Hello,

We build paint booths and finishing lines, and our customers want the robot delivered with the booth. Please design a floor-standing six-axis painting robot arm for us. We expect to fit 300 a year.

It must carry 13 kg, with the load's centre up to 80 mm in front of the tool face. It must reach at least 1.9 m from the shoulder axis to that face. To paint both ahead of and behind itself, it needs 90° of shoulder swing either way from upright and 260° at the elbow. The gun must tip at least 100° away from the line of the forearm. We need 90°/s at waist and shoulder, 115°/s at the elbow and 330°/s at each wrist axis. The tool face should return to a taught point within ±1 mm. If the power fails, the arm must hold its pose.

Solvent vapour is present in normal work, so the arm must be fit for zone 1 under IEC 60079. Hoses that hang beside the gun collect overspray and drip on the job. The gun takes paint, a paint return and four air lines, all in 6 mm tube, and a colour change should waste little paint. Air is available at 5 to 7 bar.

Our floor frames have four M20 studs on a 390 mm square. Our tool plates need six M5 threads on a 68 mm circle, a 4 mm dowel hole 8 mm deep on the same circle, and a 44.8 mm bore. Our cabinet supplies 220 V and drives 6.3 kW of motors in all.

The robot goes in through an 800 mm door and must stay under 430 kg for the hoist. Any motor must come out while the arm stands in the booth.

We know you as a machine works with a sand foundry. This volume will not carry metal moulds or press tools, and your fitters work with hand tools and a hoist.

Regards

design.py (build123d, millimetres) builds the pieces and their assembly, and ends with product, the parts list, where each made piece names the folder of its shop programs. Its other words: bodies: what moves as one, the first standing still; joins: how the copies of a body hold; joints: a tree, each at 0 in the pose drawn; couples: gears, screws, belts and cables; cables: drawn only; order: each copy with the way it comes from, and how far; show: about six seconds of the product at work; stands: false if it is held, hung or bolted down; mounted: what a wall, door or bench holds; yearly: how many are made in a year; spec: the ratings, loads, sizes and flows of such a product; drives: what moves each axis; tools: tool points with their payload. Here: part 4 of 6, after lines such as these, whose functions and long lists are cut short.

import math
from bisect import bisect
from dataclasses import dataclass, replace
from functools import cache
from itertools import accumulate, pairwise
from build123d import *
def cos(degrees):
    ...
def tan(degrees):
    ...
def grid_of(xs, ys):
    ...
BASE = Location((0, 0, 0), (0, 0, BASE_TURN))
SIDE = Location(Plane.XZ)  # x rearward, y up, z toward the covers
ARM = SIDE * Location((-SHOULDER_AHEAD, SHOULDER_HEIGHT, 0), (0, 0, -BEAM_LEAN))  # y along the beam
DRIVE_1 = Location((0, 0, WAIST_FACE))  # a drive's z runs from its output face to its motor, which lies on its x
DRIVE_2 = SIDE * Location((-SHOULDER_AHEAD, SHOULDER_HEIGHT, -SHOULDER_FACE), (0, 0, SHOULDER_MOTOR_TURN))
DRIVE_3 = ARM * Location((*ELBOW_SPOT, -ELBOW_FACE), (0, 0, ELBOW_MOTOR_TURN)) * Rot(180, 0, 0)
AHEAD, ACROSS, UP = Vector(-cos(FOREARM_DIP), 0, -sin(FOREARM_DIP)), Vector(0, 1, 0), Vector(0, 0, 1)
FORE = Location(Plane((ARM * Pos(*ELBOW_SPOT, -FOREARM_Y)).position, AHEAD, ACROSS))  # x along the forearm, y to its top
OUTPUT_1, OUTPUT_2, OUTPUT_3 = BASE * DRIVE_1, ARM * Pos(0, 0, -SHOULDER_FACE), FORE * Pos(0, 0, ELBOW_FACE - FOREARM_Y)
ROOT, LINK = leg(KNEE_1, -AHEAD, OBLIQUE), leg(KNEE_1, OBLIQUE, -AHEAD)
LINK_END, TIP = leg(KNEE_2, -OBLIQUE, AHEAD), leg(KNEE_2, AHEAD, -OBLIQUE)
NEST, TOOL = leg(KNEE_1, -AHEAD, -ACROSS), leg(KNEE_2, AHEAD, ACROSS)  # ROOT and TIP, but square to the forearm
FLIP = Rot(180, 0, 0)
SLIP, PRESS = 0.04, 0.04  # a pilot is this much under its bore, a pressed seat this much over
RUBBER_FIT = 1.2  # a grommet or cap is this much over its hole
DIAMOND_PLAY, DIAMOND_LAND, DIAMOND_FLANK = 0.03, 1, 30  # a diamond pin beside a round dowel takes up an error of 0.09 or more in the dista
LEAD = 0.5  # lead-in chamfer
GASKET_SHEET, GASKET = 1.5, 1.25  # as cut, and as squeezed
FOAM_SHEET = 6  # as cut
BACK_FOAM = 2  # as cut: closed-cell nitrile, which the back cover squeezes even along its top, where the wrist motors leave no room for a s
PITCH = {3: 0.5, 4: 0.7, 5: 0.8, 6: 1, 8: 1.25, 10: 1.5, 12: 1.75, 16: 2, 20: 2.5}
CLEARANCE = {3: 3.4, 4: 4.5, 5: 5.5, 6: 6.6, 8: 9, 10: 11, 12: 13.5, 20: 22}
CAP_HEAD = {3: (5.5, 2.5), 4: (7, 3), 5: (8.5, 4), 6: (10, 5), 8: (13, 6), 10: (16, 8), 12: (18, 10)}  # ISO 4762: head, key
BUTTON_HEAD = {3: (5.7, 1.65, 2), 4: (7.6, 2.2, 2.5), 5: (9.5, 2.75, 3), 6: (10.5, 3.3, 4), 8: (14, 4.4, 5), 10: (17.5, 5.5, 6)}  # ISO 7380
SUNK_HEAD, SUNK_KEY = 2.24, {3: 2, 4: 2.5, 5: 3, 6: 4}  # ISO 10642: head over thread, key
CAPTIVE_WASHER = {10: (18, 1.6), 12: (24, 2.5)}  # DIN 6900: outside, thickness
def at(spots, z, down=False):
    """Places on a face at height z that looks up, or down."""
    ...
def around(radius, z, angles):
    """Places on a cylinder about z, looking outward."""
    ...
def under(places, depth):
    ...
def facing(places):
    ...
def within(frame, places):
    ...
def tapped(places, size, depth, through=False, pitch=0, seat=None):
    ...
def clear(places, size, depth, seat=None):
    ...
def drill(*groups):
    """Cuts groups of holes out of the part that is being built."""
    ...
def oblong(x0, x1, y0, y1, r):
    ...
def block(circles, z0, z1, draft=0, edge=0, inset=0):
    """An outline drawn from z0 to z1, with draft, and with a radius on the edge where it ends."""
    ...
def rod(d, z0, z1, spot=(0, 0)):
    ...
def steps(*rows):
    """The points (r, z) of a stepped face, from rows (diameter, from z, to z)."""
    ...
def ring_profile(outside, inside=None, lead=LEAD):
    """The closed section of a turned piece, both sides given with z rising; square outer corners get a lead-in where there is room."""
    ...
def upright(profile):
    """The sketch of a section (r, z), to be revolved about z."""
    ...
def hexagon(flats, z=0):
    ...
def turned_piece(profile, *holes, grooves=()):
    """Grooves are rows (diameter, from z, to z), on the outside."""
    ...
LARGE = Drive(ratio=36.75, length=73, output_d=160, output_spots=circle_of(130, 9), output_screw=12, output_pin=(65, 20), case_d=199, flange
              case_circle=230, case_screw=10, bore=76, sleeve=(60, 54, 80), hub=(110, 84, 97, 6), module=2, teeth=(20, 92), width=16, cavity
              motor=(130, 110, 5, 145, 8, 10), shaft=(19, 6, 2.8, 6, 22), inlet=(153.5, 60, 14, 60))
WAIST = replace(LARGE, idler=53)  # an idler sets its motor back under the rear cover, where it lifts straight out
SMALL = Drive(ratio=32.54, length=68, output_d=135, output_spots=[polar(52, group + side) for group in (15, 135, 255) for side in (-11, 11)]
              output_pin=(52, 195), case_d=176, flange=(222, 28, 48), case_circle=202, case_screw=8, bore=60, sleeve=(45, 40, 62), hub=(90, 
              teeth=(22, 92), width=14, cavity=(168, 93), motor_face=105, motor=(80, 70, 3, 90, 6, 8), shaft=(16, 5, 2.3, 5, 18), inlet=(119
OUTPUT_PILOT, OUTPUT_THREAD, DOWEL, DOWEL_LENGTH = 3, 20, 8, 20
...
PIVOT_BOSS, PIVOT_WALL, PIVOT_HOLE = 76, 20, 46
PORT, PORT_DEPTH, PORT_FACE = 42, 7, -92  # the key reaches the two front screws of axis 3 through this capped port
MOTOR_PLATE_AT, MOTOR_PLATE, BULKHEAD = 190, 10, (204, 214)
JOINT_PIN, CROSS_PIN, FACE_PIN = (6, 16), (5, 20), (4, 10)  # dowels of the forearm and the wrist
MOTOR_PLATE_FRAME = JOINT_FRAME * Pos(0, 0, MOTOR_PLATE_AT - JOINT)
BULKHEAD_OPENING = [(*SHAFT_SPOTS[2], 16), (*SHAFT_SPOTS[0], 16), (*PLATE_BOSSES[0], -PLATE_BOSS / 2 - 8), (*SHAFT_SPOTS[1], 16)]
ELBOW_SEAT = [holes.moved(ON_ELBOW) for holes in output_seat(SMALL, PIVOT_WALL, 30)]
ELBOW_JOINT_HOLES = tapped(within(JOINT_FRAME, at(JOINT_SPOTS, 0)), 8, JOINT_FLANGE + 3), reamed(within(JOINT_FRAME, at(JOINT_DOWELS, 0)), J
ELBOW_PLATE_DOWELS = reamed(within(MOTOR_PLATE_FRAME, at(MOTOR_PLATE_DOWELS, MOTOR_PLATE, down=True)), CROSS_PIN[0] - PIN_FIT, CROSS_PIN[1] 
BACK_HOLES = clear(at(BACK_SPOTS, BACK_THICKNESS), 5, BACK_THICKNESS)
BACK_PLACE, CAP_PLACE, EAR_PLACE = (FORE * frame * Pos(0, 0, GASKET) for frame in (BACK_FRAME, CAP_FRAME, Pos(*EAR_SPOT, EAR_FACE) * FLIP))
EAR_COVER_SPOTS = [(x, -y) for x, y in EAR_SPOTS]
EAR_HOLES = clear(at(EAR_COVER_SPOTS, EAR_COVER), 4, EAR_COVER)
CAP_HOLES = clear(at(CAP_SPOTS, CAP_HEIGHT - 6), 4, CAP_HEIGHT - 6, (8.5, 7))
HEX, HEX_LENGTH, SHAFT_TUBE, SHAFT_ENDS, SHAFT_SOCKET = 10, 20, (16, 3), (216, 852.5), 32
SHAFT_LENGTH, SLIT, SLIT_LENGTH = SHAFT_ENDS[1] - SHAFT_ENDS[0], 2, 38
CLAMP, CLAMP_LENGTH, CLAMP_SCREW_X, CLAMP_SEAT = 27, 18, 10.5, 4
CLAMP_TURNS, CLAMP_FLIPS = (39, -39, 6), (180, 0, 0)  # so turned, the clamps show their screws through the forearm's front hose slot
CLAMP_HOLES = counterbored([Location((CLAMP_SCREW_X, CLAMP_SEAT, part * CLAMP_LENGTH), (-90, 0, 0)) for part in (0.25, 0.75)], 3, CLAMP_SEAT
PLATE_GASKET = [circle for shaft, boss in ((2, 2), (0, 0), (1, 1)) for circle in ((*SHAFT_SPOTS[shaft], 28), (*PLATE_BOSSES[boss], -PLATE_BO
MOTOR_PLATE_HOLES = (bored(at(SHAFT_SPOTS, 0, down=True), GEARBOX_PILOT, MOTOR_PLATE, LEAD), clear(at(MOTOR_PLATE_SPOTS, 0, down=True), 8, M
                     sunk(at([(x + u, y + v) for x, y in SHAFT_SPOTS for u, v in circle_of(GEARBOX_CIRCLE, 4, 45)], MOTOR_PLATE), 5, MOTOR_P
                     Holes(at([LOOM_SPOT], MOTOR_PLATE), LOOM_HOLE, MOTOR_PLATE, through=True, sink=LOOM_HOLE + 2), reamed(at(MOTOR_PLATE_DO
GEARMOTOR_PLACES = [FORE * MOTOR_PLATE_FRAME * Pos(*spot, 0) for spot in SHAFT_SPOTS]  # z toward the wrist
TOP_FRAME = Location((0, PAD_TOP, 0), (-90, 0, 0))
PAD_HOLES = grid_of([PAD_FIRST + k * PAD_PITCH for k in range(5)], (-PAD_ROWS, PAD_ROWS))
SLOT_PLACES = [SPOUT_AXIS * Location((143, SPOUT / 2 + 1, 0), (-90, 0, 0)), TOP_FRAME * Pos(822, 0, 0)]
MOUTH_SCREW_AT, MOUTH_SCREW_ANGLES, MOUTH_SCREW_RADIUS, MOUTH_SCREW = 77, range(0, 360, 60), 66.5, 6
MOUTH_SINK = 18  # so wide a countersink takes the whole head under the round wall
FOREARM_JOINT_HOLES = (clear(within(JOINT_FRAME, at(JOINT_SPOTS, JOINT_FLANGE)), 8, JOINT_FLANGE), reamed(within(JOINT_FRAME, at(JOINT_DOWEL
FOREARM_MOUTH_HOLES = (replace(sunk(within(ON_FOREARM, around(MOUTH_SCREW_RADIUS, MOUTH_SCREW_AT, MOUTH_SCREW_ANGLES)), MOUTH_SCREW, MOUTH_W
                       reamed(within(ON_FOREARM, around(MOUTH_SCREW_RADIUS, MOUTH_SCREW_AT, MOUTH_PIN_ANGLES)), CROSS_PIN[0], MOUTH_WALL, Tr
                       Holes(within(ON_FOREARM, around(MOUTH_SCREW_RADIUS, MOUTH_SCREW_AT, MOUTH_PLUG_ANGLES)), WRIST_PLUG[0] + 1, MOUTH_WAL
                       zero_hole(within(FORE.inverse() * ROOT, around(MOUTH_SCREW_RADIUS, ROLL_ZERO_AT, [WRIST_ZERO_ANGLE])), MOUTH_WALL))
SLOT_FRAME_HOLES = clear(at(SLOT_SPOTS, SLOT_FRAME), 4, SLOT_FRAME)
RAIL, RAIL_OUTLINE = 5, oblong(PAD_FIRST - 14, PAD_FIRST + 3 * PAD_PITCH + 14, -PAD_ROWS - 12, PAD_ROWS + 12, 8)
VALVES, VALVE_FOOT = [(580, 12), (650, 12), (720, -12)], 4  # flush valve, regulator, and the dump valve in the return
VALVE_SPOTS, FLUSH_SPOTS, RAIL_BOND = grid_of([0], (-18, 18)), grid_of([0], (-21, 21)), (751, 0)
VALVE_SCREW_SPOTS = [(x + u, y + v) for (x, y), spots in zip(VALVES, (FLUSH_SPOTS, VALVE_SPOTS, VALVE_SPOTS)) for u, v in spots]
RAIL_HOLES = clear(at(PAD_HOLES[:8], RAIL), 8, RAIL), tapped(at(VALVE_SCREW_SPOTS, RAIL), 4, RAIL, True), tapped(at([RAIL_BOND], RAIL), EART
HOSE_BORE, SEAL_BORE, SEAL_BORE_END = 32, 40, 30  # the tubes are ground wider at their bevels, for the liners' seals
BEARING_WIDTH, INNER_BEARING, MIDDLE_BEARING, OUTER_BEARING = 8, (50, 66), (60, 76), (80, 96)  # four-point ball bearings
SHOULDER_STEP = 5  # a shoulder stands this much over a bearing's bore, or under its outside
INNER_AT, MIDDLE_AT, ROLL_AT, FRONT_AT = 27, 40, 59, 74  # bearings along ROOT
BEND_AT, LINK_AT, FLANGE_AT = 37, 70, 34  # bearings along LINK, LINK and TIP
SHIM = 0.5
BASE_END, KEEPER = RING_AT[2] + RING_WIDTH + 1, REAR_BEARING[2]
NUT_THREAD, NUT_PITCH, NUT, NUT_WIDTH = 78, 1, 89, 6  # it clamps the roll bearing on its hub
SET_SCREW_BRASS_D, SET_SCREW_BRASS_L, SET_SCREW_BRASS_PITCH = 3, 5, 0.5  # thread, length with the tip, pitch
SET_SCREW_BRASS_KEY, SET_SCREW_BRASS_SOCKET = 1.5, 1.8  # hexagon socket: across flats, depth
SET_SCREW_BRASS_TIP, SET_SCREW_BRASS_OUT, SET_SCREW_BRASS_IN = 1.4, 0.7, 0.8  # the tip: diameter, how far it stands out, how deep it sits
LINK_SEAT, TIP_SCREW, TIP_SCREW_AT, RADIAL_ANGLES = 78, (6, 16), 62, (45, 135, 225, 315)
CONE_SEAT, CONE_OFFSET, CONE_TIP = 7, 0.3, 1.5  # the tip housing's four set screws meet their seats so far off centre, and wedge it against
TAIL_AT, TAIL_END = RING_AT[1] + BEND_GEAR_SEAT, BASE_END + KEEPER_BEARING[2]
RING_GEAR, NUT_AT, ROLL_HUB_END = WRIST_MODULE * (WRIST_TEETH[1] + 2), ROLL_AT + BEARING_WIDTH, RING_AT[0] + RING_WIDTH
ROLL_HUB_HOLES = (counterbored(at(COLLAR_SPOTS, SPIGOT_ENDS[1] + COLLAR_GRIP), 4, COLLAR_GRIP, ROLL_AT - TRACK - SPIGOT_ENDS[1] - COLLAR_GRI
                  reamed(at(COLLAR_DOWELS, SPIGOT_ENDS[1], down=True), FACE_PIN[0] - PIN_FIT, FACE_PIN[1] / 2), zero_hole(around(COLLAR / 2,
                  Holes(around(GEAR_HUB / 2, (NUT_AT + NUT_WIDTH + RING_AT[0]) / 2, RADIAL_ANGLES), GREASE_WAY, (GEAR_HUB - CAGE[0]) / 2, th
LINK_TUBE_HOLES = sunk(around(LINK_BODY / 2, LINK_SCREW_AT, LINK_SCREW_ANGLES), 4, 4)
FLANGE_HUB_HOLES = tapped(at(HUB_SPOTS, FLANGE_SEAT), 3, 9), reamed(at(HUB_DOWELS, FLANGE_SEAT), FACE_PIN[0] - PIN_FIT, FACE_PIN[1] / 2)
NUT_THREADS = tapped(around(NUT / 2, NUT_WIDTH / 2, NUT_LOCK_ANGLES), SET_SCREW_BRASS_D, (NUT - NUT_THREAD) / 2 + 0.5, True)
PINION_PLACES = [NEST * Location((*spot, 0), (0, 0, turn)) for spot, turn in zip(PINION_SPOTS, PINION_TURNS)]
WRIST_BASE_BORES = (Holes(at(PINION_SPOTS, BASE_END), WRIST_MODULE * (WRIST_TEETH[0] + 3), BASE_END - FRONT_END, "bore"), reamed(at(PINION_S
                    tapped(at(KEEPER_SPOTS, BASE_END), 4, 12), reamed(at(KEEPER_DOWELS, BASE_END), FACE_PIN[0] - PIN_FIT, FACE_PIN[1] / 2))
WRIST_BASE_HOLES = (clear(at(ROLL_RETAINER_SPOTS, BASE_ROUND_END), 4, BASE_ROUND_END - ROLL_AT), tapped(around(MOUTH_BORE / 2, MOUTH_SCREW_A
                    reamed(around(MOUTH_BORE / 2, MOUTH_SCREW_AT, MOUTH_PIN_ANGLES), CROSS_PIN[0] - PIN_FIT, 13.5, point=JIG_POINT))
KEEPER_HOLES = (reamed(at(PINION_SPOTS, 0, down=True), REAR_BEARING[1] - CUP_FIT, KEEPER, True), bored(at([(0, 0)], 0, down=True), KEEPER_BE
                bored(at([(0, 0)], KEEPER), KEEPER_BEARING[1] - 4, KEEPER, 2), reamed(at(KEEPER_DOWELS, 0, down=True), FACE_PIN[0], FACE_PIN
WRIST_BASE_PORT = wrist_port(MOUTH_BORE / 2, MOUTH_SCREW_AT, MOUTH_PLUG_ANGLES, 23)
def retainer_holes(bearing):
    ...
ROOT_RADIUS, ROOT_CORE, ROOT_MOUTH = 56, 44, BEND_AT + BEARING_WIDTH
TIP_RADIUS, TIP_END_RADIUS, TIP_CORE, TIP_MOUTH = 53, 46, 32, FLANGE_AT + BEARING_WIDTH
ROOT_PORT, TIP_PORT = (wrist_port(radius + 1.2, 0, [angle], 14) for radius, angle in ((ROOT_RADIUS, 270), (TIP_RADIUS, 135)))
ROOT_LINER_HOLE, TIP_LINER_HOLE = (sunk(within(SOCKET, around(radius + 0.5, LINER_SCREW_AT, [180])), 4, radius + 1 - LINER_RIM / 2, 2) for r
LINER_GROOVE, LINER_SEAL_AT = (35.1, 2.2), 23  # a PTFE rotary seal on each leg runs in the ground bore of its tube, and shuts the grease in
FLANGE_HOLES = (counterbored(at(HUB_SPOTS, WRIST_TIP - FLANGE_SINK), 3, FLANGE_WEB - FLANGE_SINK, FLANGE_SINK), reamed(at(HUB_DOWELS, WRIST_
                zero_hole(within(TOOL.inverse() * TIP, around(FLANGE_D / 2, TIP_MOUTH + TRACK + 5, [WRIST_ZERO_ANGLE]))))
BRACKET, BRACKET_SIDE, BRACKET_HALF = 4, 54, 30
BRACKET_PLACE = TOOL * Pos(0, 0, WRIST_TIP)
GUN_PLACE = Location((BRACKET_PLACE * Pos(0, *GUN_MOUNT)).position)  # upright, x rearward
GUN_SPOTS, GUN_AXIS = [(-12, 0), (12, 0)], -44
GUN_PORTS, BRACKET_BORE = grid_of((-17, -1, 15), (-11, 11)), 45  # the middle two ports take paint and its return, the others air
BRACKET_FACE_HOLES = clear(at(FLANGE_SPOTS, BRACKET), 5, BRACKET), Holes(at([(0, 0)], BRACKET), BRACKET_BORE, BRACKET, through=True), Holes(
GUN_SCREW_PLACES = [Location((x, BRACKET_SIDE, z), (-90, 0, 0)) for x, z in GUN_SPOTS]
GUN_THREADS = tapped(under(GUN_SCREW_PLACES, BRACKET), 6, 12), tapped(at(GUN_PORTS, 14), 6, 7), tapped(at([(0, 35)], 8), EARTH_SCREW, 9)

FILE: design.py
def make_spray_gun():
    with BuildPart() as gun:
        add(block(oblong(-26, 24, -22, 22, 3), -14, 14))  # manifold
        add(block(oblong(-20, 20, 20, BRACKET_SIDE - BRACKET, 2), -8, 8))  # its mounting foot
        add(block(oblong(GUN_AXIS - 22, GUN_AXIS + 22, -20, 20, 6), -16, 14))  # body
        add([rod(26, 14, 40, (GUN_AXIS - 8, 0)), rod(30, 40, 46, (GUN_AXIS - 8, 0))])  # needle cylinder and knob
        add(rod(34, -24, -16, (GUN_AXIS - 4, 0)))  # air cap
        add([block([(GUN_AXIS - 4 + x, 0, 4.5)], -23, -35, 5) for x in (-9, 9)])  # its horns
        add([block([(x, 0, 6)], -13, -24, edge=2) for x in (-12, 2)])  # fan and atomising air screws
        drill(*GUN_THREADS)
    return gun.part


# ---------------------------------------------------------------- standard parts and bought units
@cache
def make_screw(standard, size, length):
    if standard in ("ISO4026", "ISO4027"):
        return make_set_screw(standard, size, length)
    r, tip = size / 2, 0.6 * PITCH[size]
    if standard == "ISO4762":
        (d, key), top = CAP_HEAD[size], size
        head = [(r, 0), (d / 2, 0), (d / 2, 0.9 * top), (d / 2 - 0.1 * top, top)]
    elif standard == "DIN6900":  # a cap screw with a captive washer, whose underside is the origin
        (d, key), (outside, washer) = CAP_HEAD[size], CAPTIVE_WASHER[size]
        top, length = size + washer, length - washer
        head = [(r, 0), *steps((outside, 0, washer), (d, washer, top - 0.1 * size)), (d / 2 - 0.1 * size, top)]
    elif standard == "ISO7380":
        d, top, key = BUTTON_HEAD[size]
        head = [(r, 0), (d / 2, 0), (d / 2, 0.15 * top), (0.45 * d, 0.4 * top), (0.35 * d, 0.77 * top), (0.65 * key, top)]
    else:
        d, top, key = SUNK_HEAD * size, 0, SUNK_KEY[size]
        head = [(r, r - d / 2), (d / 2, 0)]
    with BuildPart() as screw:
        revolve(upright([(0, -length), (r - tip, -length), (r, tip - length), *head, (0, top)]), Axis.Z)
        extrude(hexagon(key, top), 0.45 * size, dir=-UP, mode=Mode.SUBTRACT)
    return screw.part

def make_set_screw(standard, size, length):
    """Its top lies on z = 0; its point is flat, or a cone."""
    r, edge = size / 2, 0.6
    point = {"ISO4026": [(r - edge, 0), (r, edge)], "ISO4027": [(CONE_TIP / 2, 0), (r, r - CONE_TIP / 2)]}[standard]
    with BuildPart() as screw:
        revolve(upright([(0, -length), *((x, z - length) for x, z in point), (r, 0), (0, 0)]), Axis.Z)
        extrude(hexagon(size / 2), 0.6 * size, dir=-UP, mode=Mode.SUBTRACT)
    return screw.part


def make_set_screw_brass_screw():
    up = (Align.CENTER, Align.CENTER, Align.MIN)
    with BuildPart() as screw:
        with Locations((0, 0, SET_SCREW_BRASS_OUT)):
            Cylinder(SET_SCREW_BRASS_D / 2, SET_SCREW_BRASS_L - SET_SCREW_BRASS_OUT, align=up)
        chamfer(screw.edges().filter_by(GeomType.CIRCLE), 0.6 * SET_SCREW_BRASS_PITCH)
        with Locations((0, 0, SET_SCREW_BRASS_OUT)):
            Cylinder(SET_SCREW_BRASS_TIP / 2, SET_SCREW_BRASS_IN, align=up, mode=Mode.SUBTRACT)
        with BuildSketch(Plane.XY.offset(SET_SCREW_BRASS_L)):
            RegularPolygon(SET_SCREW_BRASS_KEY / 2, 6, major_radius=False)
        extrude(amount=-SET_SCREW_BRASS_SOCKET, mode=Mode.SUBTRACT)
    return screw.part


def make_set_screw_brass_tip():
    with BuildPart() as tip:
        Cylinder(SET_SCREW_BRASS_TIP / 2, SET_SCREW_BRASS_OUT + SET_SCREW_BRASS_IN, align=(Align.CENTER, Align.CENTER, Align.MIN))
        chamfer(tip.edges().sort_by(Axis.Z)[0], 0.08 * SET_SCREW_BRASS_TIP)
    return tip.part


@cache
def make_ring(bore, outside, width, lead=0.0):
    """A washer, a spacer or a bearing's ring."""
    return turned_piece(ring_profile(steps((outside, 0, width)), steps((bore, 0, width)), lead))


def make_bearing_ring(bearing, outer):
    bore, outside, width = (*bearing, BEARING_WIDTH)[:3]
    land, play = bore + 0.32 * (outside - bore) + 0.1 * outer, 0.02 * outer
    start, end = width / 3 - play, 2 * width / 3 + play
    race = steps((land, 0, start), (land + width / 2, start, end), (land, end, width))
    return turned_piece(ring_profile(steps((outside, 0, width)), race, 0.3) if outer else ring_profile(race, steps((bore, 0, width)), 0.3))


def make_needles(bearing, cup=True):
    """A drawn cup, or a bare cage, with the running play of its needles."""
    bore, outside, width = bearing
    return make_ring(bore + SLIP, outside - SLIP * (not cup), width, 0.3)


def make_shim(bearing):
    return make_ring(bearing[1] - SHOULDER_STEP, bearing[1] - 0.1, SHIM)


def make_glide_ring():
    return make_ring(LINER_GROOVE[0], SEAL_BORE + 0.5, LINER_GROOVE[1] - 0.2, 0.3)


def make_limiter(size, length):
    return make_ring(size + 0.3, LIMITER[size] - 0.1, length)


def make_grommet(hole, bore, length):
    """Its flange bears on z = 0."""
    return turned_piece(ring_profile(steps((hole + RUBBER_FIT, -length, 0), (hole + 5, 0, 2.5)), steps((bore, -length, 2.5))))


def make_dowel(d, length):
    return turned_piece(ring_profile(steps((d, 0, length)), lead=min(0.1 * d, 1)))


def make_diamond_pin(d, length):
    """Its round shank is pressed in. Its head bears on two lands on y, and is relieved along x, where the round dowel stands."""
    neck, tip = length / 2 - LEAD, (d + DIAMOND_LAND / tan(DIAMOND_FLANK)) / 2
    with BuildPart() as pin:
        revolve(upright(ring_profile(steps((d, 0, neck), (d - DIAMOND_PLAY, neck, length)), lead=0.1 * d)), Axis.Z)
        with BuildSketch(Plane.XY.offset(neck)):
            Circle(d)
            Polygon((tip * tan(DIAMOND_FLANK), 0), (0, tip), (-tip * tan(DIAMOND_FLANK), 0), (0, -tip), mode=Mode.SUBTRACT)
        extrude(amount=length, mode=Mode.SUBTRACT)
    return pin.part


def make_stud(size, length):
    return turned_piece(ring_profile(steps((size, -length, 0)), lead=0.6))


def make_nut(size, flats, height):
    with BuildPart() as nut:
        extrude(hexagon(flats), height, dir=UP)
        revolve(upright(ring_profile(steps((flats / cos(30) + 0.2, 0, height)), lead=0.07 * flats)), Axis.Z, mode=Mode.INTERSECT)
        add(rod(size, 0, height), mode=Mode.SUBTRACT)
    return nut.part


def make_o_ring(bore, cord=CORD):
    with BuildPart() as ring:
        Torus((bore + cord) / 2, cord / 2)
    return ring.part


def make_shaft_seal(shaft, outside, width):
    """Its air side lies on z = 0."""
    section = [(0.93, 0), (1, 0.1), (1, 0.9), (0.93, 1), (0.72, 1), (0.72, 0.3), (0.36, 0.3), (0.36, 0.95), (0.2, 0.95), (0, 0.72), (0.17, 0.28), (0.2, 0)]
    return turned_piece([(shaft / 2 + a * (outside - shaft) / 2, b * width) for a, b in section])


def make_grease_plug(size):
    thread, _, length = size
    with BuildPart() as plug:
        add(make_stud(thread, length))
        extrude(hexagon(thread / 2), 4, dir=-UP, mode=Mode.SUBTRACT)
    return plug.part


EYE_BOLT = (12, 20.5, 30, 54, 30, 53)  # M12, with the sizes of DIN 580: thread, length, collar, ring's outside and inside, height


def make_eye_bolt():
    thread, length, collar, outside, inside, height = EYE_BOLT
    with BuildPart() as bolt:
        revolve(upright([(0, -length), (thread / 2 - 1, -length), (thread / 2, 1 - length), (thread / 2, 0), (collar / 2, 0), (collar / 2, 4.5), (3.4, 10), (0, 10)]), Axis.Z)
        with Locations(Location((0, 0, height - outside / 2), (90, 0, 0))):
            Torus((outside + inside) / 4, (outside - inside) / 4)
    return bolt.part


def make_buffer():
    d, height, stud, length = BUFFER
    return turned_piece(ring_profile(steps((stud, -length, 0), (d, 0, height)), lead=1))


def make_port_unit(thread, height, mouth):
    """A socket or sensor that screws into the connector plate: a hexagon, a barrel with a keyed mouth, and a tail for its leads."""
    with BuildPart() as unit:
        revolve(upright(ring_profile(steps((thread - 3, -PORT_TAIL, -PLUG_PLATE[2]), (thread, -PLUG_PLATE[2], 0), (thread + 2, 0, height)))), Axis.Z)
        extrude(hexagon(thread + 4), 5, dir=UP)
        with BuildSketch(Plane.XY.offset(height)):
            Circle(mouth / 2)
            Rectangle(2, mouth / 2 + 1.2, align=(Align.CENTER, Align.MIN))
        extrude(amount=-12, mode=Mode.SUBTRACT)
    return unit.part


PORT_TAIL = 22
TERMINAL_SHEET, TERMINAL_BARREL, TERMINAL_NECK, TERMINAL_LENGTH = 1, 5.6, 13, 26.5
LOCK_WASHER = (6.4, 11, 0.7)  # DIN 6798 A, drawn flat and without its teeth


def make_power_socket():
    """A bulkhead housing with its insert, and the pins that the plug's lever locks on."""
    with BuildPart() as socket:
        add([block(oblong(-56.5, 56.5, -21.5, 21.5, 4), 0, POWER_FLANGE), block(oblong(-46.5, 46.5, -21, 21, 4), 0, 29), block(POWER_CUT_OUT, 0, -PORT_TAIL, inset=1)])
        add(block(POWER_CUT_OUT, 17, 29), mode=Mode.SUBTRACT)
        add([Location((0, 0, 20), (90 * side, 0, 0)) * rod(6, 19, 27) for side in (-1, 1)])
        drill(clear(at(POWER_SPOTS, POWER_FLANGE), 4, POWER_FLANGE))
    return socket.part


def clip_axis(size):
    """Where the harness passes a clip."""
    bore, tab = size
    return -tab, 0, bore / 2 + CLIP_LINER + CLIP_BAND


def make_clip(size):
    """A P-clip: its screw stands on z, and the harness runs along y."""
    x, _, height = clip_axis(size)
    with BuildPart() as clip:
        with BuildSketch(Plane.XZ):
            with Locations((x, 0)):
                Rectangle(CLIP_WIDTH / 2 - x, 2 * CLIP_BAND, align=Align.MIN)
            with Locations((x, height)):
                Circle(height)
                Circle(size[0] / 2, mode=Mode.SUBTRACT)
        extrude(amount=CLIP_WIDTH / 2, both=True)
        drill(clear(at([(0, 0)], 2 * CLIP_BAND), CLIP_SCREW, 2 * CLIP_BAND))
    return clip.part


def post_thread(height):
    return tapped(at([(0, 0)], height), CLIP_SCREW, 10)


def make_post(height):
    with BuildPart() as post:
        extrude(hexagon(POST_FLATS), height, dir=UP)
        add(rod(CLIP_SCREW, -POST_STUD, 0))
        drill(post_thread(height))
    return post.part


def make_circlip():
    inner, across = TRUNNION_GROOVE[0] / 2, (CIRCLIP_GAP + CIRCLIP_LUG[0]) / 2
    with BuildPart() as circlip:
        with BuildSketch():
            with Locations((0, 0.2 * CIRCLIP_BACK)):
                Circle(inner + 0.8 * CIRCLIP_BACK)
            Rectangle(CIRCLIP_GAP + 2 * CIRCLIP_LUG[0], inner + CIRCLIP_LUG[1], align=(Align.CENTER, Align.MAX))
            Circle(inner, mode=Mode.SUBTRACT)
            Rectangle(CIRCLIP_GAP, 2 * inner, align=(Align.CENTER, Align.MAX), mode=Mode.SUBTRACT)
            with Locations(*grid_of((-across, across), [-inner - CIRCLIP_LUG[1] / 2])):
                Circle(CIRCLIP_EYE / 2, mode=Mode.SUBTRACT)
        extrude(amount=CIRCLIP)
    return circlip.part


def make_edge_guard(drive):
    """It lines the free end of a cable sleeve."""
    return make_grommet(drive.sleeve[1], drive.sleeve[1] - 2, 8)


def make_ring_terminal():
    """Its wire leaves along x."""
    barrel = Location((0, 0, TERMINAL_BARREL / 2), (0, 90, 0))
    with BuildPart() as terminal:
        with BuildSketch():
            Circle(6)
            Rectangle(TERMINAL_NECK - 0.2, 4.8, align=(Align.MIN, Align.CENTER))
            Circle(3.2, mode=Mode.SUBTRACT)
        extrude(amount=TERMINAL_SHEET)
        add(barrel * Pos(0, 0, TERMINAL_NECK - 1) * make_ring(TERMINAL_BARREL - 2 * TERMINAL_SHEET, TERMINAL_BARREL, 6.2))
        add(barrel * Pos(0, 0, TERMINAL_NECK) * make_ring(TERMINAL_BARREL - 0.2, 6.7, TERMINAL_LENGTH - TERMINAL_NECK))
    return terminal.part


ISLAND, ISLAND_FOOT = oblong(-150, -56, 575, 735, 4), 12  # three pilot valves and a pressure valve on one base
ISLAND_VALVES = [(-62, 618 + 24 * k, 21) for k in range(4)]
ISLAND_PLUGS = ISLAND_VALVES[:3]  # for the cable, the air and the pilot tubes


def make_valve_island():
    with BuildPart() as island:
        add(block(ISLAND, 0, ISLAND_FOOT))
        add([block(oblong(-146, x, y - 11, y + 11, 1.5), ISLAND_FOOT, 30) for x, y, _ in ISLAND_VALVES])
        add([Location(spot, (0, 90, 0)) * rod(12, -10, 0.5) for spot in ISLAND_PLUGS])
        drill(clear(at(ISLAND_SPOTS, ISLAND_FOOT), 6, ISLAND_FOOT))
    return island.part


VALVE_AXIS, VALVE_PORT, VALVE_UNION = 17, 24, 12
PILOT_PORT = Location((0, -11, 32), (90, 0, 0))


def make_paint_valve():
    """The dump valve, or the regulator in the same body. It lies along x: a block with a union at each end, and the pilot cylinder on top."""
    with BuildPart() as valve:
        add(block(oblong(-8, 8, -24, 24, 3), 0, VALVE_FOOT))
        add(block(oblong(-13, 13, -12, 12, 2), 0, 28))
        add(block([(0, 0, 10)], 28, 36, edge=2))
        unions = Location((0, 0, VALVE_AXIS), (0, 90, 0))
        extrude(unions * hexagon(15), VALVE_PORT - 4, both=True)
        add(unions * rod(12, -VALVE_PORT, VALVE_PORT))
        add([unions * rod(6.2, side * VALVE_PORT, side * VALVE_UNION) for side in (-1, 1)], mode=Mode.SUBTRACT)
        add(PILOT_PORT * rod(6, -4, 0))
        drill(clear(at(VALVE_SPOTS, VALVE_FOOT), 4, VALVE_FOOT))
    return valve.part


FLUSH_INLETS = (8, -8)  # paint and solvent
FLUSH_PILOTS = [Location((-8, y, 32), (0, -90, 0)) for y in FLUSH_INLETS]


def make_flush_valve():
    """Two valves side by side, which let either paint or solvent into one outlet."""
    with BuildPart() as valve:
        add(block(oblong(-8, 8, -27, 27, 3), 0, VALVE_FOOT))
        add(block(oblong(-13, 13, -16, 16, 2), 0, 28))
        add([block([(0, y, 7)], 28, 36, edge=2) for y in FLUSH_INLETS])
        for y, side in ((0, 1), *((y, -1) for y in FLUSH_INLETS)):
            union = Location((0, y, VALVE_AXIS), (0, 90 * side, 0))
            extrude(union * hexagon(13), VALVE_PORT - 4, dir=(side, 0, 0))
            add(union * rod(12, 0, VALVE_PORT))
            add(union * rod(6.2, VALVE_UNION, VALVE_PORT), mode=Mode.SUBTRACT)
        add([port * rod(6, -4, 0) for port in FLUSH_PILOTS])
        drill(clear(at(FLUSH_SPOTS, VALVE_FOOT), 4, VALVE_FOOT))
    return valve.part


FITTING_HEIGHT = 19


def make_compression_fitting():
    with BuildPart() as fitting:
        revolve(upright(ring_profile(steps((6, -5, 0), (10, 0, FITTING_HEIGHT)), steps((4, -5, 9), (6.2, 9, FITTING_HEIGHT)))), Axis.Z)
        for z, height in ((0, 5), (8, 10)):  # body and nut
            extrude(Pos(0, 0, z) * Face(hexagon(12).outer_wire(), [Wire.make_circle(4)]), height, dir=UP)
    return fitting.part


def make_push_in_fitting():
    with BuildPart() as fitting:
        revolve(upright(ring_profile(steps((6, -5, 0), (11.8, 0, 16.5), (7.9, 16.5, 17.6), (10, 17.6, FITTING_HEIGHT)), steps((3, -5, 2), (6.2, 2, FITTING_HEIGHT)))), Axis.Z)
        extrude(Face(hexagon(12).outer_wire(), [Wire.make_circle(4)]), 4, dir=UP)
    return fitting.part


def make_port_cap():
    return turned_piece(ring_profile(steps((PORT + RUBBER_FIT, 0, PORT_DEPTH)), [(0, 0), (0, 2.5), *steps((PORT - 5, 2.5, PORT_DEPTH))]))


# ---------------------------------------------------------------- where the pieces and their screws lie
MAIN, MAIN_OUTPUTS, GEAR_CASES = (DRIVE_1, DRIVE_2), (OUTPUT_1, OUTPUT_2), (WAIST_CASE, SHOULDER_CASE)
ALL_DRIVES = [(DRIVE_1, WAIST), (DRIVE_2, LARGE), (DRIVE_3, SMALL)]
MOTOR_PLACES = [frame * motor_place(drive) * Rot(0, 0, 180) for frame, drive in ALL_DRIVES]  # their sockets look at the reducers
ROTOR_PLACES = [frame * pinion_place(drive) for frame, drive in ALL_DRIVES]
IDLER_BEARING_PLACE = DRIVE_1 * IDLER_PLACE * Pos(0, 0, IDLER_AT)
PINION_WASHER = 2
SQUEEZE = Pos(0, 0, -(GASKET + GASKET_SHEET) / 2)  # rubber is drawn at its free size, into what squeezes it
PLUG_PLACE = BASE * PLUG_FRAME * Pos(0, 0, GASKET)
PORT_PLACES = {name: PLUG_PLACE * Pos(*spot, PLUG_PLATE[2]) for name, (spot, *_) in {**PORTS, "Power socket": [POWER_SPOT]}.items()}
ANCHOR_PLACES, ANCHOR_WASHER, ANCHOR_LENGTH = within(BASE, ANCHOR_HOLES.places), 3, 75  # the studs go on into the foundation, and are drawn from the floor up
CHEEK_BEARING_PLACE = SIDE * Pos(*SHOULDER_SPOT, CHEEK_EDGE) * FLIP
BOX_END_PLACES = within(PANEL_PLACE, at(grid_of([0], CAP_ROWS), SHEET))
RAIL_PLACE = FORE * TOP_FRAME
SLOT_FRAME_PLACES = under(within(FORE, SLOT_PLACES), -GASKET)
VALVE_PLACES = within(RAIL_PLACE, at(VALVES, RAIL))
SHAFT_PLACES = [place * Pos(0, 0, SHAFT_ENDS[0] - MOTOR_PLATE_AT) for place in GEARMOTOR_PLACES]
HEX_TURNS = [(place.inverse() * pinion).x_axis.direction for place, pinion in zip(SHAFT_PLACES, PINION_PLACES)]
HEX_ANGLES = [math.degrees(math.atan2(way.Y, way.X)) for way in HEX_TURNS]
SHAFT_TURNS = [Rot(0, 0, angle + 60 * round((clamp - angle) / 60)) for angle, clamp in zip(HEX_ANGLES, CLAMP_TURNS)]  # each shaft's hexagon lies as its pinion's, with a slit near its clamp's
CLAMP_PLACES = [place * Location((0, 0, z), (0, 0, turn)) * Rot(0, flip, 0) * Pos(0, 0, -CLAMP_LENGTH / 2)
                for z in (CLAMP_LENGTH / 2, SHAFT_LENGTH - CLAMP_LENGTH / 2) for place, turn, flip in zip(SHAFT_PLACES, CLAMP_TURNS, CLAMP_FLIPS)]
RETAINER_PLACES = [NEST * Pos(0, 0, ROLL_AT) * FLIP, LINK * Location((0, 0, ROOT_MOUTH), (0, 0, 30)), TIP * Location((0, 0, TIP_MOUTH), (0, 0, 30))]
OUTER_BEARINGS = [ROOT * Pos(0, 0, ROLL_AT), LINK * Pos(0, 0, BEND_AT)]
MIDDLE_BEARINGS = [ROOT * Pos(0, 0, MIDDLE_AT), TIP * Pos(0, 0, FLANGE_AT)]
INNER_BEARINGS = [ROOT * Pos(0, 0, INNER_AT), LINK * Pos(0, 0, INNER_AT), LINK * Pos(0, 0, LINK_AT)]
FRONT_BEARINGS, REAR_BEARINGS = ([place * Pos(0, 0, z) for place in PINION_PLACES] for z in (FRONT_AT, BASE_END))
TAIL_BEARING_PLACE, KEEPER_BEARING_PLACE = (ROOT * Pos(0, 0, z) for z in (TAIL_AT, BASE_END))
WRIST_PLUG_PLACES = [frame * place for frame, port in ((NEST, WRIST_BASE_PORT), (LINK, ROOT_PORT), (TIP, TIP_PORT)) for place in under(port.places, 0.5)]
# Keeper plate and motor plate have a round dowel and a diamond pin; root housing and tool flange sit on spigots, so both their pins are diamond pins
KEEPER_DOWEL, *WRIST_DIAMONDS = under(within(NEST, WRIST_BASE_BORES[3].places) + [ROOT * place * Rot(0, 0, 90) for place in ROLL_HUB_HOLES[1].places] + within(TOOL, FLANGE_HUB_HOLES[1].places),
                                      FACE_PIN[1] / 2 - 0.5)
PLATE_DOWEL, PLATE_DIAMOND = under(within(FORE, ELBOW_PLATE_DOWELS.places), ELBOW_PLATE_DOWELS.depth)
CROSS_PIN_PLACES = [PLATE_DOWEL, *under(within(NEST, WRIST_BASE_HOLES[2].places), WRIST_BASE_HOLES[2].depth)]
NUT_LOCK_PLACES = within(ROOT * Pos(0, 0, NUT_AT), under(NUT_THREADS.places, (NUT - NUT_THREAD) / 2))
FITTING_PLACES = within(GUN_PLACE, at(GUN_PORTS, 14))
GREASE_PLUG_PLACES = [frame * place for frame, drive in ALL_DRIVES for place in under(grease_inlet(drive)[0].places + grease_outlet(drive).places, GREASE_SINK)]
POST_PLACES = [frame * case.post.places[0] * Rot(0, 0, case.post_angle + math.degrees(math.acos(tab / POST_RADIUS))) for frame, case, (_, tab) in zip(MAIN, GEAR_CASES, (WAIST_CLIP, SHOULDER_CLIP))]
ARM_POST_PLACE = ARM * ARM_POST_THREAD.places[0] * Rot(0, 0, -12)
CLIP_PLACES = [BASE * BASE_CLIP_PLACE, *under(POST_PLACES, -CASE_POST), ARM_POST_PLACE * Pos(0, 0, ARM_POST)]
# At each of these a toothed washer bites into bare metal, under the ring terminal: base inside and outside, guide plate, valve rail, gun, panel, valve box, guide cover
COVER_BONDS = [BOX_PLACE * BOX_BOND.places[0], GUIDE_COVER_PLACE * GUIDE_COVER_BOND.places[0]]
EARTH_PLACES = [BASE * EARTH_PLACE, BASE * BOND_PLACE, ARM * GUIDE_FRAME * GUIDE_PLATE_BOND.places[0], RAIL_PLACE * RAIL_HOLES[2].places[0], GUN_PLACE * GUN_THREADS[2].places[0],
                PANEL_PLACE * Location((*PANEL_BOND, SHEET), (0, 0, -90)), *facing(under(COVER_BONDS, SHEET))]
TERMINAL_PLACES = under(EARTH_PLACES, -LOCK_WASHER[2])
TERMINAL_TOPS = under(TERMINAL_PLACES, -TERMINAL_SHEET)
GASKETS = {
    "Floor gasket": ([(0, 0, FLOOR_PLATE / 2)], [(0, 0, DRUM_ROOM[0][0] + 2)], FLOOR_SPOTS, 5),
    "Connector gasket": (PLUG_OUTLINE, PLUG_OPENING, PLUG_SPOTS, 5),
    "Hood gasket": (HOOD, HOOD_WINDOW, HOOD_SPOTS, COVER_SCREW),
    "Lid gasket": (LID_OUTLINE, LID_WINDOW, HOOD_SPOTS[2:] + LID_SPOTS, COVER_SCREW),
    "Side gasket": (BULGE, BULGE_WINDOW, BULGE_SPOTS, COVER_SCREW),
    "Rear gasket": (REAR_OUTLINE, REAR_WINDOW, REAR_SPOTS, COVER_SCREW),
    "Motor gasket": (MOTOR_PAD, MOTOR_OPENING, MOTOR_COVER_SPOTS, 5),
    "Back gasket": (BACK_OUTLINE, BACK_WINDOW, BACK_SPOTS, 5, BACK_FOAM),
    "Round gasket": ([(0, 0, EAR_RADIUS - 1)], [(0, 0, EAR_BORE / 2)], EAR_COVER_SPOTS, 4),
    "Cap gasket": (CAP_OUTLINE, CAP_WINDOW, CAP_SPOTS, 4),
    "Plate gasket": (PLATE_GASKET, BULKHEAD_OPENING, (), 0, FOAM_SHEET),
}


def on_all(frames, places):
    return [frame * place for frame in frames for place in places]


def drive_screws(size, drives, outputs, output_places, lengths):
    (output, wheel, motor), frames, drive = lengths, [frame for frame, _ in drives], drives[0][1]
    return {
        f"{size} output screw": ("DIN6900", drive.output_screw, output, output_places),
        f"{size} sleeve screw": ("ISO10642", SLEEVE_SCREW, 8, on_all(outputs, sleeve_holes(drive).places)),
        f"{size} case screw": ("ISO4762", drive.case_screw, CASE_SCREW, on_all(frames, at(drive.case_spots, drive.flange[1], down=True))),
        f"{size} wheel screw": ("ISO4762", drive.hub[3], wheel, on_all(frames, at(drive.wheel_spots, drive.wheel_z + drive.width))),
        f"{size} pinion screw": ("ISO7380", drive.shaft[3], 12, [frame * pinion_place(each) * Pos(0, 0, PINION_RECESS - PINION_WASHER) * FLIP for frame, each in drives]),
        f"{size} motor screw": ("ISO4762", drive.motor[4], motor, [frame * place for frame, each in drives for place in at(each.motor_spots, each.motor_face + each.motor[5])]),
    }

# Standard, thread, length, places. All but the earth and bond screws go in with thread locker, and the machined flanges with liquid sealant, neither of which is drawn
SCREWS = {
    **drive_screws("Main", ALL_DRIVES[:2], MAIN_OUTPUTS, within(BASE, BASE_SEAT[2].places) + within(ARM, ARM_HUB_SEAT[2].places), (40, 25, 20)),
    **drive_screws("Elbow", ALL_DRIVES[2:], [OUTPUT_3], within(FORE, ELBOW_SEAT[2].places), (35, 20, 16)),
    "Gear case screw": ("ISO4762", GEAR_CASE_SCREW, 25, [frame * place for frame, case in zip(MAIN, GEAR_CASES) for place in case.screws.places]),
    "Stop screw": ("ISO4026", *STOP_SCREW, [DRIVE_1 * STOP_SCREW_PLACE]),
    "Floor plate screw": ("ISO10642", 5, 12, within(FLOOR_PLATE_PLACE, FLOOR_PLATE_HOLES.places)),
    "Connector plate screw": ("ISO4762", 5, 16, within(PLUG_PLACE, PLUG_PLATE_HOLES[0].places)),
    "Socket screw": ("ISO4762", 4, 12, within(PORT_PLACES["Power socket"], at(POWER_SPOTS, POWER_FLANGE))),
    "Earth screw": ("ISO4762", EARTH_SCREW, 8, TERMINAL_TOPS[:5]),
    "Bond screw": ("ISO7380", EARTH_SCREW, 12, [TERMINAL_TOPS[5], *COVER_BONDS]),
    "Clip screw": ("ISO4762", CLIP_SCREW, 10, under(CLIP_PLACES, -2 * CLIP_BAND)),
    "Hood screw": ("ISO4762", COVER_SCREW, 50, within(COVER_PLACE, HOOD_HOLES[0].places)),
    "Lid screw": ("ISO4762", COVER_SCREW, 60, within(LID_PLACE, LID_HOLES.places)),
    "Inner lid screw": ("ISO4762", 4, 12, within(COVER_PLACE, HOOD_LID_HOLES.places)),
    "Board screw": ("ISO4762", 3, 8, within(LID_PLACE * BOARD_PLACE, at(BOARD_SPOTS, BOARD_THICKNESS))),
    "Side cover screw": ("ISO4762", COVER_SCREW, 30, within(COVER_PLACE, BULGE_HOLES.places)),
    "Rear cover screw": ("ISO4762", COVER_SCREW, 20, within(REAR_PLACE, REAR_HOLES.places)),
    "Blanking screw": ("ISO7380", 10, 12, within(SIDE, SHOULDER_PAD_THREADS.places)),
    "Cheek screw": ("ISO4762", BRIDGE_SCREW, 35, within(SIDE, CHEEK_HOLES[0].places)),
    "Trunnion screw": ("ISO4762", 8, 20, within(TRUNNION_PLACE, TRUNNION_HOLES.places)),
    "Motor cover screw": ("ISO4762", 5, 16, within(MOTOR_COVER_PLACE, MOTOR_COVER_HOLES.places)),
    "Panel screw": ("ISO7380", 6, 12, within(PANEL_PLACE, at(PANEL_SPOTS, SHEET))),
    "Skirt screw": ("ISO4762", 6, 12, within(PANEL_PLACE, SKIRT_HOLES.places)),
    "Island screw": ("ISO4762", 6, 25, within(PANEL_PLACE, at(ISLAND_SPOTS, SHEET + ISLAND_FOOT))),
    "Box end screw": ("ISO4762", 6, 40, on_all(BOX_END_PLACES, cap_holes(1)[0].places)),
    "Box screw": ("ISO7380", 4, 12, within(BOX_PLACE, BOX_HOLES.places)),
    "Guide screw": ("ISO4762", 8, 80, on_all(GUIDE_PLACES, GUIDE_HOLES[0].places)),
    "Guide cover screw": ("ISO7380", 5, 12, within(GUIDE_COVER_PLACE, GUIDE_COVER_HOLES.places)),
    "Back cover screw": ("ISO7380", 5, 12, within(BACK_PLACE, BACK_HOLES.places)),
    "Round cover screw": ("ISO7380", 4, 12, within(EAR_PLACE, EAR_HOLES.places)),
    "Elbow cap screw": ("ISO4762", 4, 16, within(CAP_PLACE, CAP_HOLES.places)),
    "Motor plate screw": ("ISO4762", 8, 22, within(FORE * MOTOR_PLATE_FRAME, MOTOR_PLATE_HOLES[1].places)),
    "Gearbox screw": ("ISO10642", 5, 20, within(FORE * MOTOR_PLATE_FRAME, MOTOR_PLATE_HOLES[2].places)),
    "Forearm screw": ("ISO4762", 8, 25, within(FORE, FOREARM_JOINT_HOLES[0].places)),
    "Rail screw": ("ISO7380", 8, 16, within(RAIL_PLACE, RAIL_HOLES[0].places)),
    "Pad screw": ("ISO4026", 8, 12, within(RAIL_PLACE, at(PAD_HOLES[8:], 0))),
    "Slot screw": ("ISO7380", 4, 16, on_all(SLOT_FRAME_PLACES, SLOT_FRAME_HOLES.places)),
    "Valve screw": ("ISO4762", 4, 8, within(RAIL_PLACE, at(VALVE_SCREW_SPOTS, RAIL + VALVE_FOOT))),
    "Clamp screw": ("ISO4762", 3, 12, on_all(CLAMP_PLACES, CLAMP_HOLES.places)),
    "Wrist screw": ("ISO10642", MOUTH_SCREW, 16, within(FORE, under(FOREARM_MOUTH_HOLES[0].places, (MOUTH_SINK - SUNK_HEAD * MOUTH_SCREW - 0.02) / 2))),
    "Keeper screw": ("ISO4762", 4, 20, within(NEST * Pos(0, 0, BASE_END), KEEPER_HOLES[4].places)),
    "Roll retainer screw": ("ISO4762", 4, 30, within(NEST, WRIST_BASE_HOLES[0].places)),
    "Retainer screw": ("ISO10642", 3, 16, within(RETAINER_PLACES[1], retainer_holes(OUTER_BEARING).places) + within(RETAINER_PLACES[2], retainer_holes(MIDDLE_BEARING).places)),
    "Root screw": ("ISO4762", 4, 12, within(ROOT, ROLL_HUB_HOLES[0].places)),
    "Link screw": ("ISO10642", 4, 8, within(LINK, LINK_TUBE_HOLES.places)),
    "Tip screw": ("ISO4027", *TIP_SCREW, within(LINK, around((LINK_SEAT - CONE_SEAT + CONE_TIP) / 2 + CONE_OFFSET + TIP_SCREW[1], TIP_SCREW_AT, RADIAL_ANGLES))),
    "Liner screw": ("ISO10642", 4, 30, within(LINK, ROOT_LINER_HOLE.places) + within(TIP, TIP_LINER_HOLE.places)),
    "Flange screw": ("ISO4762", 3, 12, within(TOOL, FLANGE_HOLES[0].places)),
    "Bracket screw": ("ISO4762", 5, 10, within(BRACKET_PLACE, BRACKET_FACE_HOLES[0].places)),
    "Gun screw": ("ISO4762", 6, 12, within(GUN_PLACE, GUN_SCREW_PLACES)),
}
# Gear cases, far cheek and forearm are located by a round dowel, the reducers' outputs by their pilots; a diamond pin clocks each
CASE_DOWEL, CASE_DIAMOND = under(GEAR_CASE_DOWEL_HOLES.places, DOWEL_LENGTH / 2)
CHEEK_DOWEL, CHEEK_DIAMOND = under(within(SIDE, CHEEK_HOLES[1].places), DOWEL_LENGTH / 2)
JOINT_DOWEL, JOINT_DIAMOND = under(within(FORE, ELBOW_JOINT_HOLES[1].places), JOINT_PIN[1] / 2)
OUTPUT_DIAMONDS = under(within(BASE, BASE_SEAT[1].places) + within(ARM, ARM_HUB_SEAT[1].places) + within(FORE, ELBOW_SEAT[1].places), DOWEL_LENGTH / 2)
DOWEL_PLACES = [*on_all(MAIN, [CASE_DOWEL]), CHEEK_DOWEL]
DIAMOND_PLACES = [*on_all(MAIN, [CASE_DIAMOND * Rot(0, 0, 90)]), CHEEK_DIAMOND, *OUTPUT_DIAMONDS]


def screws(name):
    *size, places = SCREWS[name]
    return [place * make_screw(*size) for place in places]


if __name__ == "__main__":
    assembly = Compound(children=[
        BASE * make_base(),  # Base-1
        FLOOR_PLATE_PLACE * SQUEEZE * make_gasket(*GASKETS["Floor gasket"]),  # Floor gasket-1
        FLOOR_PLATE_PLACE * make_floor_plate(),  # Floor plate-1
        PLUG_PLACE * SQUEEZE * make_gasket(*GASKETS["Connector gasket"]),  # Connector gasket-1
        PLUG_PLACE * make_connector_plate(),  # Connector plate-1
        PORT_PLACES["Power socket"] * make_power_socket(),  # Power socket-1
        PORT_PLACES["Signal socket"] * make_port_unit(*PORTS["Signal socket"][1:]),  # Signal socket-1
        PORT_PLACES["Air inlet"] * make_port_unit(*PORTS["Air inlet"][1:]),  # Air inlet-1
        PORT_PLACES["Purge inlet"] * make_port_unit(*PORTS["Purge inlet"][1:]),  # Purge inlet-1
        PORT_PLACES["Purge vent"] * make_port_unit(*PORTS["Purge vent"][1:]),  # Purge vent-1
        PORT_PLACES["Pressure switch"] * make_port_unit(*PORTS["Pressure switch"][1:]),  # Pressure switch-1
        PORT_PLACES["Barrier socket"] * make_port_unit(*PORTS["Barrier socket"][1:]),  # Barrier socket-1
        *[place * make_ring_terminal() for place in TERMINAL_PLACES],  # Earth terminal
        *[place * make_ring(*LOCK_WASHER) for place in EARTH_PLACES],  # Earth washer
        *[place * make_nut(EARTH_SCREW, 10, 5.2) for place in TERMINAL_TOPS[6:]],  # Bond nut
        *[place * make_clip(WAIST_CLIP) for place in CLIP_PLACES[:2]],  # Harness clip
        *[place * make_clip(SHOULDER_CLIP) for place in CLIP_PLACES[2:]],  # Arm clip
        *[place * make_post(CASE_POST) for place in POST_PLACES],  # Case post
        ARM_POST_PLACE * make_post(ARM_POST),  # Arm post-1
        *[frame * Pos(0, 0, LARGE.motor_face + SLEEVE_END) * make_edge_guard(LARGE) for frame in MAIN_OUTPUTS],  # Main edge guard
        OUTPUT_3 * Pos(0, 0, SMALL.motor_face + SLEEVE_END) * make_edge_guard(SMALL),  # Elbow edge guard-1
        OUTPUT_3 * Pos(0, 0, -PIVOT_WALL - 2) * make_ring(SMALL.sleeve[1] - 2, PIVOT_HOLE + RUBBER_FIT, PIVOT_WALL - 1, LEAD),  # Harness grommet-1
        *[BASE * place * make_buffer() for place in BUFFER_PLACES],  # Buffer
        *[place * Pos(0, 0, ANCHOR_LENGTH - place.position.Z) * make_stud(ANCHOR, ANCHOR_LENGTH) for place in ANCHOR_PLACES],  # Anchor stud
        *[place * make_ring(21, 37, ANCHOR_WASHER) for place in ANCHOR_PLACES],  # Anchor washer
        *[place * Pos(0, 0, ANCHOR_WASHER) * make_nut(ANCHOR, 30, 18) for place in ANCHOR_PLACES],  # Anchor nut
        *[frame * make_reducer_case(LARGE) for frame in MAIN],  # Main reducer case
        *[frame * make_reducer_output(LARGE) for frame in MAIN_OUTPUTS],  # Main reducer output
        *[frame * make_reducer_input(LARGE) for frame in MAIN],  # Main reducer input
        *[frame * make_cable_sleeve(LARGE) for frame in MAIN_OUTPUTS],  # Main sleeve
        *[frame * Pos(0, 0, SLEEVE_RING_AT) * make_o_ring(LARGE.bore - 5) for frame in MAIN_OUTPUTS],  # Main sleeve ring
        *[frame * Pos(0, 0, LARGE.flange[2] + 6) * make_o_ring(LARGE.case_d - 5) for frame in MAIN],  # Main O-ring
        *[frame * Pos(0, 0, LARGE.wheel_z) * make_centre_wheel(LARGE) for frame in MAIN],  # Main wheel
        DRIVE_1 * make_gear_case(WAIST_CASE),  # Waist case-1
        DRIVE_2 * make_gear_case(SHOULDER_CASE),  # Gear case-1
        DRIVE_1 * IDLER_PLACE * make_idler(),  # Idler-1
        DRIVE_1 * IDLER_PLACE * make_idler_pin(),  # Idler pin-1
        IDLER_BEARING_PLACE * make_bearing_ring(IDLER_BEARING, True),  # Idler bearing outer-1
        IDLER_BEARING_PLACE * make_bearing_ring(IDLER_BEARING, False),  # Idler bearing inner-1
        *[frame * Pos(0, 0, LARGE.motor_face - 0.5) * FLIP * make_shaft_seal(LARGE.sleeve[0], LARGE.sleeve[2], SEAL_WIDTH) for frame in MAIN],  # Main seal
        *[place * make_pinion(LARGE) for place in ROTOR_PLACES[:2]],  # Main pinion
        *[place * key_place(LARGE) * make_key(LARGE.shaft[1]) for place in ROTOR_PLACES[:2]],  # Main key
        *[place * Pos(0, 0, PINION_RECESS - PINION_WASHER) * make_ring(CLEARANCE[LARGE.shaft[3]], LARGE.shaft[4], PINION_WASHER) for place in ROTOR_PLACES[:2]],  # Main washer
        *[frame * motor_ring_place(drive) * make_o_ring(drive.motor[1], MOTOR_CORD) for frame, drive in ALL_DRIVES[:2]],  # Main motor ring
        MOTOR_PLACES[0] * make_motor_case(WAIST, WAIST_MOTOR),  # Waist motor-1
        ROTOR_PLACES[0] * make_motor_rotor(WAIST, WAIST_MOTOR),  # Waist rotor-1
        MOTOR_PLACES[1] * make_motor_case(LARGE, SHOULDER_MOTOR),  # Shoulder motor-1
        ROTOR_PLACES[1] * make_motor_rotor(LARGE, SHOULDER_MOTOR),  # Shoulder rotor-1
        DRIVE_1 * STOP_PIN_HOLE.places[0] * Pos(0, 0, -STOP_PIN[2]) * make_dowel(STOP_PIN[0] - SLIP, STOP_PIN[1]),  # Stop pin-1
        SIDE * make_shoulder_housing(),  # Shoulder housing-1
        *[SIDE * place * make_eye_bolt() for place in (EYE_PLACE, CHEEK_EYE_PLACE)],  # Eye bolt
        COVER_PLACE * SQUEEZE * make_gasket(*GASKETS["Hood gasket"]),  # Hood gasket-1
        COVER_PLACE * make_cable_hood(),  # Cable hood-1
        LID_PLACE * SQUEEZE * make_gasket(*GASKETS["Lid gasket"]),  # Lid gasket-1
        LID_PLACE * make_battery_lid(),  # Battery lid-1
        LID_PLACE * BOARD_PLACE * make_battery_board(),  # Battery board-1
        COVER_PLACE * SQUEEZE * make_gasket(*GASKETS["Side gasket"]),  # Side gasket-1
        COVER_PLACE * make_side_cover(),  # Side cover-1
        REAR_PLACE * SQUEEZE * make_gasket(*GASKETS["Rear gasket"]),  # Rear gasket-1
        REAR_PLACE * make_rear_cover(),  # Rear cover-1
        SIDE * make_far_cheek(),  # Far cheek-1
        CHEEK_BEARING_PLACE * make_bearing_ring(CHEEK_BEARING, True),  # Cheek bearing outer-1
        CHEEK_BEARING_PLACE * make_bearing_ring(CHEEK_BEARING, False),  # Cheek bearing inner-1
        ARM * make_lower_arm(),  # Lower arm-1
        TRUNNION_PLACE * make_trunnion(),  # Trunnion-1
        TRUNNION_PLACE * Pos(0, 0, TRUNNION_GROOVE[1]) * make_circlip(),  # Trunnion circlip-1
        DRIVE_3 * make_reducer_case(SMALL),  # Elbow reducer case-1
        OUTPUT_3 * make_reducer_output(SMALL),  # Elbow reducer output-1
        DRIVE_3 * make_reducer_input(SMALL),  # Elbow reducer input-1
        OUTPUT_3 * make_cable_sleeve(SMALL),  # Elbow sleeve-1
        OUTPUT_3 * Pos(0, 0, SLEEVE_RING_AT) * make_o_ring(SMALL.bore - 5),  # Elbow sleeve ring-1
        DRIVE_3 * Pos(0, 0, SMALL.flange[2] + 6) * make_o_ring(SMALL.case_d - 5),  # Elbow O-ring-1
        DRIVE_3 * Pos(0, 0, SMALL.wheel_z) * make_centre_wheel(SMALL),  # Elbow wheel-1
        DRIVE_3 * Pos(0, 0, SMALL.motor_face - 0.5) * FLIP * make_shaft_seal(SMALL.sleeve[0], SMALL.sleeve[2], SEAL_WIDTH),  # Elbow seal-1
        ROTOR_PLACES[2] * make_pinion(SMALL),  # Elbow pinion-1
        ROTOR_PLACES[2] * key_place(SMALL) * make_key(SMALL.shaft[1]),  # Elbow key-1
        ROTOR_PLACES[2] * Pos(0, 0, PINION_RECESS - PINION_WASHER) * make_ring(CLEARANCE[SMALL.shaft[3]], SMALL.shaft[4], PINION_WASHER),  # Elbow washer-1
        DRIVE_3 * motor_ring_place(SMALL) * make_o_ring(SMALL.motor[1], MOTOR_CORD),  # Elbow motor ring-1
        MOTOR_PLACES[2] * make_motor_case(SMALL, ELBOW_MOTOR),  # Elbow motor-1
        ROTOR_PLACES[2] * make_motor_rotor(SMALL, ELBOW_MOTOR),  # Elbow rotor-1
        *[place * make_grease_plug(GREASE_PLUG) for place in GREASE_PLUG_PLACES],  # Grease plug
        *[place * make_dowel(DOWEL, DOWEL_LENGTH) for place in DOWEL_PLACES],  # Dowel
        *[place * make_diamond_pin(DOWEL, DOWEL_LENGTH) for place in DIAMOND_PLACES],  # Diamond pin
        MOTOR_COVER_PLACE * SQUEEZE * make_gasket(*GASKETS["Motor gasket"]),  # Motor gasket-1
        MOTOR_COVER_PLACE * make_elbow_motor_cover(),  # Motor cover-1

        PANEL_PLACE * make_panel(),  # Panel-1
        ARM * Pos(*ISLAND_FEED, ARM_NEAR) * make_grommet(FEED_HOLE, 19, ARM_WALL + 1),  # Feed grommet-1
        PANEL_PLACE * Pos(0, 0, SHEET) * make_valve_island(),  # Valve island-1
